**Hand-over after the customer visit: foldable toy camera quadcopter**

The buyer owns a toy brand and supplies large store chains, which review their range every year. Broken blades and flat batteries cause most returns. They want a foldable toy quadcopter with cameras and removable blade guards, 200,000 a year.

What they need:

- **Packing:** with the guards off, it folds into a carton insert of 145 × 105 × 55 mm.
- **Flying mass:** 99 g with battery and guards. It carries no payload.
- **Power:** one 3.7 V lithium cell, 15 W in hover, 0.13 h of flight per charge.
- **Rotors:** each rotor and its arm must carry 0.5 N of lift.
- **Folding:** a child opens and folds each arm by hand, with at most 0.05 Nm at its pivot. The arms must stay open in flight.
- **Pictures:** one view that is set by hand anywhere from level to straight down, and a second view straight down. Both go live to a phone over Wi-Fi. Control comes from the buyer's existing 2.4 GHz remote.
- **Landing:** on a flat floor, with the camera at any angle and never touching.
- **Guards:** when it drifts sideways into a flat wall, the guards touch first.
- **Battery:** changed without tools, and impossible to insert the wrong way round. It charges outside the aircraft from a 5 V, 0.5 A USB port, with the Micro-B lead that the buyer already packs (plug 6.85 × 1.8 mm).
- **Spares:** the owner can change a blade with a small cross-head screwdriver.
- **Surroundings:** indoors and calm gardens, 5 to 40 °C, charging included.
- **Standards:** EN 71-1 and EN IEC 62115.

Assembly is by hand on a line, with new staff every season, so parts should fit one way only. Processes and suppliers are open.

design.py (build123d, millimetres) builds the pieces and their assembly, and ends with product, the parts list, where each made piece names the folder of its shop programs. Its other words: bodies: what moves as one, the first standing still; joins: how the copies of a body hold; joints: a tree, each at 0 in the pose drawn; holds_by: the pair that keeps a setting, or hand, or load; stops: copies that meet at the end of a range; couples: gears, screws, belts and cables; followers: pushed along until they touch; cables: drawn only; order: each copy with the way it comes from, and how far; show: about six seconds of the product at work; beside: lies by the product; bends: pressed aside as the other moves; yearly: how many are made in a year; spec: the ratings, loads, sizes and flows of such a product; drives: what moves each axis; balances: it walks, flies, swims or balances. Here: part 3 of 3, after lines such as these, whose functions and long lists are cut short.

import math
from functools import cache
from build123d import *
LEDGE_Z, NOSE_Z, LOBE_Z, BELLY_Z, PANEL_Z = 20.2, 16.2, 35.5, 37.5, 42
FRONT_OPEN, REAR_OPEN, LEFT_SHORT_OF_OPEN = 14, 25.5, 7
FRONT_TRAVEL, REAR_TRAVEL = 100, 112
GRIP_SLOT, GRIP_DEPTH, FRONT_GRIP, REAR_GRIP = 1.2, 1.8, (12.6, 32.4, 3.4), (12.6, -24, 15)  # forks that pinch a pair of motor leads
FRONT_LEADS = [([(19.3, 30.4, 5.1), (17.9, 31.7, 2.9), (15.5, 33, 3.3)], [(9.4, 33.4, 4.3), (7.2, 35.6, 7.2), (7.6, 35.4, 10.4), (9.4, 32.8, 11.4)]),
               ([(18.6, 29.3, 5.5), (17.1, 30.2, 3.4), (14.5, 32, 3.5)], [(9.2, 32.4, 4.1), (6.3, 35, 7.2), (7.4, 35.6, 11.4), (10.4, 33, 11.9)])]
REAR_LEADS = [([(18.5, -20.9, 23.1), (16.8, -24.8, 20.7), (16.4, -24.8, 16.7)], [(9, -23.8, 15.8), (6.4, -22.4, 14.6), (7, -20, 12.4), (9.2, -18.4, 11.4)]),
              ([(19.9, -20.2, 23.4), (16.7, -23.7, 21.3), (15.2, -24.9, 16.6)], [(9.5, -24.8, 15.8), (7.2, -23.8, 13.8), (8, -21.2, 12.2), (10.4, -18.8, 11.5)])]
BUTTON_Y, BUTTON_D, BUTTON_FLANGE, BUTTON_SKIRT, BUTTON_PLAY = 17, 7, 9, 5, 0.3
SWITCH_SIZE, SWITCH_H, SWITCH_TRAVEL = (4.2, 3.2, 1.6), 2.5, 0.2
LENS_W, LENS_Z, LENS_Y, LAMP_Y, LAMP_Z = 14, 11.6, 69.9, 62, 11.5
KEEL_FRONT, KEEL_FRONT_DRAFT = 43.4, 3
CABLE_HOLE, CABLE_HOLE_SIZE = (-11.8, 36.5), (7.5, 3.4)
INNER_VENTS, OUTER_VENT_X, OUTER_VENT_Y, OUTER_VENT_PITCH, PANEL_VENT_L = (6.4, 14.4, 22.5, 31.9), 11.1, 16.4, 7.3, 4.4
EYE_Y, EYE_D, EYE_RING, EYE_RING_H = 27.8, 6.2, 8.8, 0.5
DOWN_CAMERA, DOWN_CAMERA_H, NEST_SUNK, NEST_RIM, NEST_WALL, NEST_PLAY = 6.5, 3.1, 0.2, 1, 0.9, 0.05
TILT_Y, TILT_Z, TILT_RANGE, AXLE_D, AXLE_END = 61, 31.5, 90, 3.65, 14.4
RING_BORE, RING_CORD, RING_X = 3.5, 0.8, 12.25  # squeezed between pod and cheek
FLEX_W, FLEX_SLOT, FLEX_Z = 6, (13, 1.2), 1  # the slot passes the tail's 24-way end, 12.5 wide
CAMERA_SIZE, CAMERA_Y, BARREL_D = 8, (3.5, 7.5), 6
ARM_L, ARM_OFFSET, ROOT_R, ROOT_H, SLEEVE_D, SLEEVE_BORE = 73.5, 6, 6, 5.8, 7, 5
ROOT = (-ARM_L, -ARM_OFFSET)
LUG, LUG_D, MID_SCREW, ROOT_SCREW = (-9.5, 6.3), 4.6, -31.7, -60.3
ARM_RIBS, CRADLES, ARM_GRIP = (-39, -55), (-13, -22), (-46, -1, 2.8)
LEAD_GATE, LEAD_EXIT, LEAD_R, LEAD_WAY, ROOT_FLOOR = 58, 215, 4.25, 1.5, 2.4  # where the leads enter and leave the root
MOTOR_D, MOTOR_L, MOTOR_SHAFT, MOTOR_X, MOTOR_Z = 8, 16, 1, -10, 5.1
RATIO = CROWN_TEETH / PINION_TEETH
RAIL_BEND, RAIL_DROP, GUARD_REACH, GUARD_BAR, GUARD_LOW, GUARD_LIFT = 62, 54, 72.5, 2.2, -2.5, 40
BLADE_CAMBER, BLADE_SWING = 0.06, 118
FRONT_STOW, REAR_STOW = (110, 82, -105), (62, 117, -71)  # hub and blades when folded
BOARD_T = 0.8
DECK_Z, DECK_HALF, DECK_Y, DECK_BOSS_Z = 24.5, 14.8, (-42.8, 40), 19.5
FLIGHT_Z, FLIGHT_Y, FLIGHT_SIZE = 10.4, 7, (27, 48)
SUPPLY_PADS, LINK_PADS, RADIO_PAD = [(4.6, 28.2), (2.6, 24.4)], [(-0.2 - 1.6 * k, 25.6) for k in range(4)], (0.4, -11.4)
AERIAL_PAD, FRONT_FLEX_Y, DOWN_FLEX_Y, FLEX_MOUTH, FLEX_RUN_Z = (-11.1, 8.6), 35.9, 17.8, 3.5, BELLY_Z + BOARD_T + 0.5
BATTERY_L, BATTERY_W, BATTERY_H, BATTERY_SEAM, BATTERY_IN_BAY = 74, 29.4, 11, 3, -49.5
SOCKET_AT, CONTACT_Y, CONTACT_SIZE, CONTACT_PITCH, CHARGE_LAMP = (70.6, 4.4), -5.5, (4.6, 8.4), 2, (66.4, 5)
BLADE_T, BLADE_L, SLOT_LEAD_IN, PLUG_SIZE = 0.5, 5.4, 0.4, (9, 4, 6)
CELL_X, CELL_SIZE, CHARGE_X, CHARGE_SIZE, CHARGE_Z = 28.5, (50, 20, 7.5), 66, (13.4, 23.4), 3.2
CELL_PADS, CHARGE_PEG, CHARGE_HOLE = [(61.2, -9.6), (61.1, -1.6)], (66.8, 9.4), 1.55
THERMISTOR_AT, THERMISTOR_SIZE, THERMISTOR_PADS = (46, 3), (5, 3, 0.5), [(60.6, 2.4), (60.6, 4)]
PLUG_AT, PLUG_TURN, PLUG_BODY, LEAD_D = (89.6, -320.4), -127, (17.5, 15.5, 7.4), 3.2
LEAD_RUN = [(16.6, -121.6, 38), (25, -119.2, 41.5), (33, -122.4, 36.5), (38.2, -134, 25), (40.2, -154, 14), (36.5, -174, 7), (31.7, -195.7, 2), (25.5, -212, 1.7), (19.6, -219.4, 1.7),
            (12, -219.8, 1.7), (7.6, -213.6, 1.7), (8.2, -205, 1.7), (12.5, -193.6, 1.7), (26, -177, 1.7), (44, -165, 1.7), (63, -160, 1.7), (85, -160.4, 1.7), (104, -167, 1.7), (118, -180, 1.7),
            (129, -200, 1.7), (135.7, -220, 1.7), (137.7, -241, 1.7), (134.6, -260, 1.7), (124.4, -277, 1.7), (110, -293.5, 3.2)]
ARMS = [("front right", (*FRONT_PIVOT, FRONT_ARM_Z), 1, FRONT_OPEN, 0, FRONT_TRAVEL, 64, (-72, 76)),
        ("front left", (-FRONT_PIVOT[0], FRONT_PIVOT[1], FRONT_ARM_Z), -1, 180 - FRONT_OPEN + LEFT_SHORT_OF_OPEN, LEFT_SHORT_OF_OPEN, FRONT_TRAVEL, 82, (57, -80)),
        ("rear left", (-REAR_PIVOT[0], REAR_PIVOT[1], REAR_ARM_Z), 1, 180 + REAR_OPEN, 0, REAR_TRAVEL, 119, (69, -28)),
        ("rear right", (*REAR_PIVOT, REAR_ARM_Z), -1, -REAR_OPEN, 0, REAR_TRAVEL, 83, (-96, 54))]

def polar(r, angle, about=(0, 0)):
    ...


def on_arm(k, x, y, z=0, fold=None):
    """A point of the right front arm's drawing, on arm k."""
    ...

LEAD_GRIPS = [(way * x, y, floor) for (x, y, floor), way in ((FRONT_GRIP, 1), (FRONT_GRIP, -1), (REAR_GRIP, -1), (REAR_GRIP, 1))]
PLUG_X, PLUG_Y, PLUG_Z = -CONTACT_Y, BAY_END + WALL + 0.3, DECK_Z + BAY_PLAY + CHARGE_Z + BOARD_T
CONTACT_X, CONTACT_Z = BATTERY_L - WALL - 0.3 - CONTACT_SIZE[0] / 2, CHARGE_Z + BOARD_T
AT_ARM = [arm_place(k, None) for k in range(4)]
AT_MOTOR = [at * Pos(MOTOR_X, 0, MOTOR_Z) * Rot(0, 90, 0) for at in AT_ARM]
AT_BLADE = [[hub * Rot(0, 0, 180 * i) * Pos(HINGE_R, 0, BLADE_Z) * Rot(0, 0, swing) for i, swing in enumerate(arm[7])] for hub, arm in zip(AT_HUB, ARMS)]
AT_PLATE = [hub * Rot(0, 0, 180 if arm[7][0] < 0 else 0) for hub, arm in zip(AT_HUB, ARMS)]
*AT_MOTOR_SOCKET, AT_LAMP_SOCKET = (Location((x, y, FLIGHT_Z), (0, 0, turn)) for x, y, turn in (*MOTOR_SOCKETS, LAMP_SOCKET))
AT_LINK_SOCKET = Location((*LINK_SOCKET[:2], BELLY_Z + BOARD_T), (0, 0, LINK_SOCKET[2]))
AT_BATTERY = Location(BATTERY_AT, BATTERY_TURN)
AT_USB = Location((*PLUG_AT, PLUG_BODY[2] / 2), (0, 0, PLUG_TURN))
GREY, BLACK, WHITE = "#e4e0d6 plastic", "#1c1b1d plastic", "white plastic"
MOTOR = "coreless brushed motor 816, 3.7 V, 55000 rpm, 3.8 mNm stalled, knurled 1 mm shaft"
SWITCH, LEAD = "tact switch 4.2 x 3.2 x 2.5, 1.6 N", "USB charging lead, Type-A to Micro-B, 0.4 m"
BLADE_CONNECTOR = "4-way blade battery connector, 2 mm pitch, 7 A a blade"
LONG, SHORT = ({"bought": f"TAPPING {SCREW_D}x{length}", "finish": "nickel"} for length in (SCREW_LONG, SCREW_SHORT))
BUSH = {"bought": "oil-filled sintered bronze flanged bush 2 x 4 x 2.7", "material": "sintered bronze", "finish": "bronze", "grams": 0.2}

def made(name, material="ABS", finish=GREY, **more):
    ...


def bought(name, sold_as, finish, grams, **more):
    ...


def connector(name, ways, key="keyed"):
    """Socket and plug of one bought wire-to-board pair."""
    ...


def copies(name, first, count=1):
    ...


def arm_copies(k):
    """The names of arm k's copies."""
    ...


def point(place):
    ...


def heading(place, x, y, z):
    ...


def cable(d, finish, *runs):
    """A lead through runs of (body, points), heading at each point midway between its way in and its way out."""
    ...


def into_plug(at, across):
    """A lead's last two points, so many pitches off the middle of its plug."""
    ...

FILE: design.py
def link_lead(k):
    """Lead k of the Wi-Fi link: its loop under the deck lets the plug pass the belly while that is still 35 above its place."""
    (x, y), (hx, hy), row, layer = LINK_PADS[k], CABLE_HOLE, 0.7 * (k % 2), 0.7 * (k // 2)
    loop = [(x, y, FLIGHT_Z), (x, y - 1, 13.4), (x, y - 6, 15), (x, 5, 15), (x, 1, 17.6), (x, 5, 20.2), (x, 30, 21), (-2.6 - 0.9 * k, hy, 22.6)]
    rise = [(-6.6 + 0.35 - layer, hy + 2 - row, 27.5), (hx + 0.9 - layer, hy + 1.6 - row, 33.4), (hx + 0.5 - layer, hy + 0.6 - row, BELLY_Z), (hx + 0.9 - layer, hy - 3.4, BELLY_Z + 2.3 - row)]
    return [*loop, *rise, *into_plug(AT_LINK_SOCKET, k - 1.5)]


def motor_lead(k, i):
    """Lead i of motor k: through the arm's fork, round the root's sleeve, out of its floor in a slack bow, and through the shell's fork to its plug."""
    side, low, leave = (1, -1)[i], ROOT_FLOOR + 0.6 + 0.8 * i, LEAD_EXIT - 16 + 22 * i
    gx, gy, floor = ARM_GRIP
    in_arm = [(MOTOR_X - MOTOR_L, 2.8 * side, MOTOR_Z), (MID_SCREW, 2.9 * side, MOTOR_Z), *((gx + along, gy + side * GRIP_SLOT / 4, floor + 0.5) for along in (4, 1.6, 0.6, -0.6, -1.6)),
              (-54, -2.5, low + 0.8), (ROOT_SCREW, -2.7, low + 0.8), (-66.4, -0.4, low + 0.5), (*polar(ROOT_R, LEAD_GATE - 4, ROOT), low + 0.2),
              *((*polar(LEAD_R, angle, ROOT), low) for angle in (90, 125, leave - 38)), (*polar(LEAD_R, leave, ROOT), 0.8)]
    (gx, gy, floor), (before, after), way = LEAD_GRIPS[k], (FRONT_LEADS, REAR_LEADS)[k // 2][i], math.copysign(1, LEAD_GRIPS[k][0])
    in_body = [*((way * x, y, z) for x, y, z in before), *((gx + way * along, gy + side * GRIP_SLOT / 4, floor + 0.5) for along in (0.6, -0.6)),
               *((way * x, y, z) for x, y, z in after), *into_plug(AT_MOTOR_SOCKET[k], (i - 0.5) * (1 if k % 2 else -1))]
    return cable(0.7, (("red", "blue"), ("white", "black"))[k % 2][i], (f"{ARMS[k][0]} arm", [on_arm(k, *p) for p in in_arm]), ("body", in_body))


def on_battery(x, y, z):
    return tuple((AT_BATTERY * Pos(x, y, z)).position)


def merged(moves):
    return {joint: value for move in moves for joint, value in move.items()}


def put(names, way=(0, 0, 1), travel=40):
    return {"put": names if isinstance(names, list) else [names], "from": list(way), "travel": travel}


def group(name, first, *steps):
    return {"group": name, "steps": [{"put": first if isinstance(first, list) else [first]}, *steps]}


UP, DOWN, ASTERN = (0, 0, 1), (0, 0, -1), (0, -1, 0)
bodies = {"body": [], "camera": ["Camera housing-1", "Camera front-1", "Front camera-1", *copies("Camera screw", 1, 2), *copies("Friction ring", 1, 2)], "button": ["Power button-1"], "plunger": ["Switch plunger-1"]}
joints, joins, stops, couples, drives, bends, arm_steps = [], [], [], [], [], [], []
straight = [{f"{name} blade {i + 1}": -swings[i] for i in (0, 1)} for name, *_, swings in ARMS]
# For folding, each hub is turned across its arm and both blades are laid back along it.
stowed = [{f"{name} rotor": across - hand * hub_angle, f"{name} blade 1": hand * first - swings[0], f"{name} blade 2": hand * second - swings[1]}
          for (name, _, hand, _, _, _, hub_angle, swings), (across, first, second) in zip(ARMS, (FRONT_STOW, FRONT_STOW, REAR_STOW, REAR_STOW))]
for k, (name, pivot, hand, _, short, travel, _, swings) in enumerate(ARMS):
    c, at, along = arm_copies(k), AT_ARM[k], heading(AT_ARM[k], 1, 0, 0)
    bodies[f"{name} arm"] = [c["Arm"], c["Cover"], c["Cap"], c["Cap screw"], c["Pod bush"], c["Cap bush"], c["Motor"], c["Motor cushion"], *c["Cover screws"]]
    bodies[f"{name} guard"] = [c["Guard"]]
    bodies[f"{name} rotor"] = [c["Crown gear"], c["Rotor shaft"], c["Hub"], c["Hub plate"], *c["Hub screws"]]
    bodies[f"{name} motor"] = [c["Motor rotor"], c["Pinion"]]
    # Guards come off for folding; the rear arms fold first, under the front legs.
    behind = 3 - k
    first = {**stowed[k], f"{name} guard": GUARD_LIFT}
    if k < 2:
        first = {**stowed[behind], f"{ARMS[behind][0]} guard": GUARD_LIFT, f"{ARMS[behind][0]} fold": REAR_TRAVEL, **first}
    joints += [{"name": f"{name} fold", "type": "hinge", "on": "body", "moves": f"{name} arm", "at": list(pivot), "axis": [0, 0, -hand], "range": [-short, travel - short],
                "after": first, "holds_by": [c["Detent disc"], c["Arm"]]},
               {"name": f"{name} guard", "type": "slide", "on": f"{name} arm", "moves": f"{name} guard", "at": point(at), "axis": list(UP), "range": [0, GUARD_LIFT], "comes_out": True, "holds_by": [c["Guard"], c["Cap"]]},
               {"name": f"{name} rotor", "type": "hinge", "on": f"{name} arm", "moves": f"{name} rotor", "at": point(at), "axis": [0, 0, hand]},
               {"name": f"{name} motor", "type": "hinge", "on": f"{name} arm", "moves": f"{name} motor", "at": point(AT_MOTOR[k]), "axis": along}]
    for i in (0, 1):
        bodies[f"{name} blade {i + 1}"] = [c["Blades"][i]]
        joints.append({"name": f"{name} blade {i + 1}", "type": "hinge", "on": f"{name} rotor", "moves": f"{name} blade {i + 1}", "at": point(AT_BLADE[k][i]), "axis": list(UP),
                       "range": [-BLADE_SWING - swings[i], BLADE_SWING - swings[i]], "after": {f"{name} blade {2 - i}": -swings[1 - i]}, "holds_by": "load"})
    stops += [{"joint": f"{name} fold", "at": end, "between": [c["Arm"], "Upper shell-1" if k < 2 else "Lower shell-1"]} for end in (-short, travel - short)]
    couples.append({"follows": f"{name} motor", "drive": f"{name} rotor", "ratio": -hand * RATIO, "between": [c["Pinion"], c["Crown gear"]]})
    # The motor (0.642 mNm/A, 0.63 ohm) drives through 37 : 9 at 85%: 2 A gives 4.2 mNm, 8,100 rpm and 0.43 N; the board's limit of 2.5 A gives the peak. It hovers at 6,500 rpm.
    drives.append({"joint": f"{name} rotor", "by": [c["Motor"], c["Motor rotor"]], "rated": 0.0042, "peak": 0.0054, "speed": 48600, "brake": False})
    bends.append([c["Detent disc"], c["Arm"]])
    joins += [[c["Pod bush"], c["Arm"], "press"], [c["Cap bush"], c["Cap"], "press"], [c["Pinion"], c["Motor rotor"], "press"], [c["Crown gear"], c["Rotor shaft"], "press"],
              [c["Hub"], c["Rotor shaft"], "press"], [c["Motor cushion"], c["Motor"], "glue"], [c["Detent disc"], "Lower shell-1", "press"],
              [c["Motor socket"], "Flight board-1", "solder"], [c["Motor plug"], c["Motor socket"], "press"]]
    arm_steps += [group(f"{name} gear", c["Rotor shaft"], put(c["Crown gear"], UP, 15)),
                  group(f"{name} motor", [c["Motor"], c["Motor rotor"]], put(c["Pinion"], along, 8), put(c["Motor cushion"], [-v for v in along], 8)),
                  group(f"{name} cap", c["Cap"], put(c["Cap bush"], DOWN, 8)),
                  # The hub is pressed on while the pod is open, with an anvil under the shaft's far end.
                  group(f"{name} arm", c["Arm"], put(c["Pod bush"]), put(f"@{name} gear"), put(c["Hub"], DOWN), put(f"@{name} motor"), put(f"@{name} cap"), put(c["Cover"]),
                        put([*c["Cover screws"], c["Cap screw"]]), put(c["Blades"], DOWN), put(c["Hub plate"], heading(AT_PLATE[k], 0, -1, 0), 12), put(c["Hub screws"], DOWN))]

spun = {f"{name} rotor": 360 * 5 for name, *_ in ARMS}

# Supply: once the battery is in its bay, the 3.7 V, 600 mAh, 30C cell (18 A) feeds VBAT (4 A in hover, 8.7 A at full throttle, 10.6 A at most) through its protection switch (trips at 17 A),
# a 15 A fuse behind that, contact block and battery plug (two 7 A blades a pole) and two 20 AWG leads; cell and path have 0.05 ohm.
# VBAT feeds the four motors, each through a 28 AWG pair, a plug, and a low-side MOSFET with a freewheel diode and a 25 milliohm shunt. The controller reads each shunt,
# holds each motor to 2.5 A (it would stall at 5.9), and stops all four when one stays at that limit for 0.3 s. A fifth MOSFET feeds the head lamp (18 mA at most, two leads, a plug).
# The top button latches the flight board's 3.0 V regulator on (30 mA: controller, motion sensor, barometer, radio); it carries no motor current.
# The Wi-Fi board takes VBAT (0.5 A), ground, a serial line and the 3.0 V that enables it by four leads and a plug. Its converter gives 3.3 V, or 0.08 V less than a VBAT that sags:
# at full throttle on a cell that is nearly flat (3.5 V open), VBAT is 3.15 V and the processor has 3.07 of the 3.0 V that it needs; below that the controller lands.
# 5 V, 0.3 A, from the charging lead feeds the charger in the battery, which charges only while the thermistor on the cell reads 3 to 44 C.
# The top button and the radio's stop command cut all four MOSFETs; there are no brakes or encoders.
cables = [motor_lead(k, i) for k in range(4) for i in (0, 1)]
cables += [cable(1.4, colour, ("body", [(PLUG_X + way * CONTACT_PITCH, PLUG_Y + PLUG_SIZE[1] + 2.4, PLUG_Z + 3.7), (PLUG_X + way * 1.5 - 0.6, PLUG_Y + 11.6, PLUG_Z + 1.4), (x + 0.6, PLUG_Y + 13.4, DECK_Z - 1),
                                        (x, PLUG_Y + 10, 18.4), (x, y + 2, 15.6), (x, y, FLIGHT_Z)]))
           for colour, way, (x, y) in zip(("red", "black"), (1, -1), SUPPLY_PADS)]
cables += [cable(0.6, colour, ("body", link_lead(k))) for k, colour in enumerate(("red", "black", "yellow", "green"))]

cables += [cable(0.6, colour, ("body", [(way * 1.25, LAMP_Y - 4, LAMP_Z), (way * 1.25 - 1, 52, 12), (way * 0.5 - 4, 40, 15.4), (way * 0.5 - 7, 30, 13.4), (way * 0.5 - 6.8, 24.6, 12.4), *into_plug(AT_LAMP_SOCKET, -way)]))
           for colour, way in (("red", -1), ("black", 1))]
cables += [cable(0.7, "white", ("body", [(*RADIO_PAD, FLIGHT_Z), (RADIO_PAD[0] + 0.6, RADIO_PAD[1] + 4, 13.6), (3, RADIO_PAD[1] + 29, 13)])),  # quarter-wave aerials
           cable(0.7, "white", ("body", [(*AERIAL_PAD, BELLY_Z + BOARD_T), (-OUTER_VENT_X, 6.4, PANEL_Z - 1.2), (-OUTER_VENT_X, 4.4, PANEL_Z + 0.3), (-10.6, 0.6, PANEL_Z + 0.7), (-10.3, -4, PANEL_Z - 0.8),
                                         (-10.2, -10, BELLY_Z + 1.2), (-10.2, -17, BELLY_Z + 0.6)])),
           cable(0.3, "orange", ("body", [(0, DOWN_FLEX_Y + FLEX_MOUTH, FLEX_RUN_Z), (0, EYE_Y - DOWN_CAMERA / 2, FLEX_RUN_Z)])),
           cable(0.3, "orange", ("body", [(0, FRONT_FLEX_Y + FLEX_MOUTH, FLEX_RUN_Z), (0, KEEL_FRONT - 2, BELLY_Z + 1), (0, KEEL_FRONT + 0.6, BELLY_Z + 0.8), (0, KEEL_FRONT + 2.2, BELLY_Z - 1),
                                          (0, KEEL_FRONT + 2.2, 24), (0, KEEL_FRONT + 2.6, 21), (0, KEEL_FRONT + 4.2, 19.8), (0, KEEL_FRONT + 5.8, 21), (0, KEEL_FRONT + 6, 24), (0, KEEL_FRONT + 5, TILT_Z - 0.6)]),
                 ("camera", [(0, TILT_Y + y, TILT_Z + FLEX_Z) for y in (-10.4, -3, CAMERA_Y[0])]))]
cables += [cable(1.4, colour, ("body", [on_battery(CELL_X + CELL_SIZE[0] / 2, max(y, -7), 6.6), on_battery(x - 2.6, y, 6.8), on_battery(x, y, CONTACT_Z)])) for colour, (x, y) in zip(("red", "black"), CELL_PADS)]
cables += [cable(0.4, "yellow", ("body", [on_battery(THERMISTOR_AT[0] + THERMISTOR_SIZE[0] / 2, y, 8.8), on_battery(55, y, 8.8), on_battery(x - 1.4, y, 7), on_battery(x, y, CONTACT_Z)])) for x, y in THERMISTOR_PADS]
cables += [cable(LEAD_D, "black", ("body", [on_battery(*SOCKET_AT, BATTERY_H + 18), *LEAD_RUN, tuple((AT_USB * Pos(-PLUG_BODY[0] - 6, 0, 0)).position)]))]

product = {
    "name": "Folding camera quadcopter",
    "yearly": 200000,
    "pieces": {
        **{key: piece for name in ("Upper shell", "Lower shell", "Belly panel", "Deck", "Power button", "Camera housing", "Camera front", "Arm A", "Arm B", "Arm cover A", "Arm cover B",
                                   "Leg cap A", "Leg cap B", "Rear cap", "Battery tray", "Battery lid") for key, piece in made(name).items()},
        **made("Light lens", "PC", "clear"), **made("Barometer foam", "foam", "black foam"), **made("Motor cushion", "rubber", "black rubber"),
        **made("Sticker", "card", "#f3eedb plastic"),
        **made("Detent disc", "acetal (POM)", WHITE, flexible=True), **made("Pinion", "acetal (POM)", WHITE), **made("Crown gear", "acetal (POM)", WHITE),
        **made("Rotor shaft", "stainless steel 304", "stainless steel"), **made("Hub A", "acetal (POM)", BLACK), **made("Hub B", "acetal (POM)", BLACK), **made("Hub plate", "ABS", BLACK),
        **made("Blade A", "PP", "#353436 plastic"), **made("Blade B", "PP", "#353436 plastic"), **made("Guard", "PP", BLACK, flexible=True),
        **made("Flight board", "FR4", "green"), **made("Wifi board", "FR4", "black"), **made("Charge board", "FR4", "green"),
        **bought("Motor", MOTOR, "nickel", 3.4, material="steel"), **bought("Motor rotor", MOTOR, "steel", 0.1, material="steel"), "Pod bush": BUSH, "Cap bush": BUSH,
        "Friction ring": {"bought": f"ORING {RING_BORE}x{RING_CORD}"},
        **bought("Front camera", "camera module 8 x 8, OV2640 with JPEG encoder, 720p, 2.8 V, 24-way flex cable", BLACK, 0.5), **bought("Down camera", "camera module 6.5 x 6.5, GC032A, VGA, two-bit serial output, 2.8 V, 10-way flex cable", BLACK, 0.3),
        **bought("Power switch", SWITCH, "steel", 0.05), **bought("Switch plunger", SWITCH, BLACK, 0.01), "Head lamp": {"bought": "LED 3", "finish": "clear"},
        **bought("Battery plug", f"{BLADE_CONNECTOR}, plug", BLACK, 0.4), **bought("Contact block", f"{BLADE_CONNECTOR}, receptacle", BLACK, 0.3),
        **connector("Motor A", 2), **connector("Motor B", 2, "keyed at the opposite corner"), **connector("Lamp", 3), **connector("Link", 4), **bought("Thermistor", "film NTC thermistor 10k, B 3435, with leads", "#b9742a plastic", 0.02),
        **bought("Cell", "lithium polymer pouch cell 752050, 3.7 V 600 mAh 30C", "aluminium", 14.5), **bought("USB socket", "USB Micro-B socket, upright", "steel", 0.3),
        **bought("Micro plug", LEAD, BLACK, 1.2), **bought("USB grip", LEAD, BLACK, 2.2), **bought("USB shell", LEAD, "nickel", 1.3),
        **dict.fromkeys(("Camera screw", "Body screw", "Deck screw", "Cover screw", "Cap screw"), LONG), **dict.fromkeys(("Board screw", "Hub screw"), SHORT)},
    "bodies": bodies,
    "joins": [*joins, ["Belly panel-1", "Lower shell-1", "snap"], ["Sticker-1", "Belly panel-1", "glue"], ["Barometer foam-1", "Flight board-1", "glue"], ["Power switch-1", "Flight board-1", "solder"],
              ["Down camera-1", "Lower shell-1", "glue"], ["Front camera-1", "Camera front-1", "glue"], ["Thermistor-1", "Cell-1", "glue"],
              ["Lamp socket-1", "Flight board-1", "solder"], ["Link socket-1", "Wifi board-1", "solder"], ["Lamp plug-1", "Lamp socket-1", "press"], ["Link plug-1", "Link socket-1", "press"],
              ["Head lamp-1", "Upper shell-1", "glue"], ["Battery lid-1", "Battery tray-1", "snap"], ["Cell-1", "Battery tray-1", "glue"], ["Charge board-1", "Battery tray-1", "glue"],
              ["Contact block-1", "Charge board-1", "solder"], ["USB socket-1", "Charge board-1", "solder"],
              ["Micro plug-1", "USB socket-1", "press"]],  # plugged in by hand and held by its latch springs
    "joints": [*joints,
               {"name": "camera tilt", "type": "hinge", "on": "body", "moves": "camera", "at": [0, TILT_Y, TILT_Z], "axis": [1, 0, 0], "range": [0, TILT_RANGE], "holds_by": ["Friction ring-1", "Belly panel-1"]},
               {"name": "button", "type": "slide", "on": "body", "moves": "button", "at": [0, BUTTON_Y, 0], "axis": list(UP), "range": [0, BUTTON_PLAY + SWITCH_TRAVEL], "holds_by": "hand"},
               {"name": "plunger", "type": "slide", "on": "body", "moves": "plunger", "at": [0, BUTTON_Y, 0], "axis": list(UP), "range": [0, SWITCH_TRAVEL], "holds_by": ["Switch plunger-1", "Power switch-1"]}],
    "followers": [{"joint": "plunger", "between": ["Switch plunger-1", "Power button-1"], "toward": -1}],
    "stops": [*stops, {"joint": "camera tilt", "at": 0, "between": ["Camera front-1", "Lower shell-1"]}, {"joint": "camera tilt", "at": TILT_RANGE, "between": ["Camera housing-1", "Lower shell-1"]},
              {"joint": "button", "at": 0, "between": ["Power button-1", "Upper shell-1"]}, {"joint": "button", "at": BUTTON_PLAY + SWITCH_TRAVEL, "between": ["Power button-1", "Switch plunger-1"]},
              {"joint": "plunger", "at": SWITCH_TRAVEL, "between": ["Switch plunger-1", "Power switch-1"]}],
    "couples": couples, "drives": drives, "bends": bends, "cables": cables,
    "balances": True,
    "beside": ["Battery tray-1", "Battery lid-1", "Cell-1", "Thermistor-1", "Charge board-1", "Contact block-1", "USB socket-1", "Micro plug-1", "USB grip-1", "USB shell-1"],
    "order": [*arm_steps,
              # The battery plug's leads and the Wi-Fi link are soldered to the flight board on the bench; in the body, everything is plugged.
              group("flight board", "Flight board-1", put(["Power switch-1", "Switch plunger-1"], DOWN, 10), put([*copies("Motor A socket", 1, 2), *copies("Motor B socket", 1, 2), "Lamp socket-1"], UP, 10), put("Barometer foam-1", DOWN, 10)),
              group("Wi-Fi board", "Wifi board-1", put("Link socket-1", UP, 10)),
              group("camera", "Camera front-1", put("Front camera-1", ASTERN, 20), put("Camera housing-1", ASTERN, 20), put(copies("Camera screw", 1, 2), ASTERN, 20),
                    put("Friction ring-1", (1, 0, 0), 6), put("Friction ring-2", (-1, 0, 0), 6)),
              group("belly", "Lower shell-1", put(copies("Detent disc", 1, 4), DOWN, 20)),
              group("charge board", "Charge board-1", put(["Contact block-1", "USB socket-1"], UP, 10)),
              group("battery", "Battery tray-1", put("Cell-1"), put("Thermistor-1"), put("@charge board"), put("Battery lid-1")),
              {"put": ["Upper shell-1"]}, put(["Power button-1", "Light lens-1", "Head lamp-1"]), *(put(f"@{name} arm") for name, *_ in ARMS),
              put("@flight board"), put(copies("Board screw", 1, 4)), put([*copies("Motor A plug", 1, 2), *copies("Motor B plug", 1, 2), "Lamp plug-1"], UP, 8),
              put("Deck-1"), put(copies("Deck screw", 1, 3)), put("Battery plug-1", UP, 6), put("@belly", UP, 35), put(copies("Body screw", 1, 6)),
              put("Down camera-1"), put("@Wi-Fi board"), put("Link plug-1", UP, 8), put("@camera"), put("Belly panel-1"), put("Sticker-1"), put(copies("Guard", 1, 4)),
              put("@battery"), put("Micro plug-1"), put(["USB grip-1", "USB shell-1"])],
    "show": [{"move": {"button": BUTTON_PLAY + SWITCH_TRAVEL}, "seconds": 0.2}, {"light": True, "seconds": 0.1},
             {"move": {"button": 0, "front left fold": -LEFT_SHORT_OF_OPEN, "camera tilt": TILT_RANGE, **merged(straight)}, "seconds": 0.5},
             {"move": {**spun, "camera tilt": 0}, "seconds": 2.2, "steady": True},
             {"move": {**{key: angle + spun.get(key, 0) for key, angle in merged(stowed).items()}, **{f"{name} guard": GUARD_LIFT for name, *_ in ARMS}}, "seconds": 0.6},
             *({"move": {f"{name} fold": share * travel - short for name, _, _, _, short, travel, *_ in arms}, "seconds": 0.6} for arms, share in ((ARMS[2:], 1), (ARMS[:2], 1), (ARMS[:2], 0), (ARMS[2:], 0))),
             {"move": {f"{name} guard": 0 for name, *_ in ARMS}, "seconds": 0.4}],
    # Each rotor lifts 0.5 N at most on a full cell, and a hand folds an arm out of its detent with 50 mNm at most.
    "spec": {"grams": 99, "volts": 3.7, "watts": 15, "run_hours": 0.13,
             "loads": [*({"on": hub, "newtons": 0.5, "way": list(DOWN)} for hub in (*copies("Hub A", 1, 2), *copies("Hub B", 1, 2))), *({"joint": f"{name} fold", "newton_metres": 0.05} for name, *_ in ARMS)]},
}
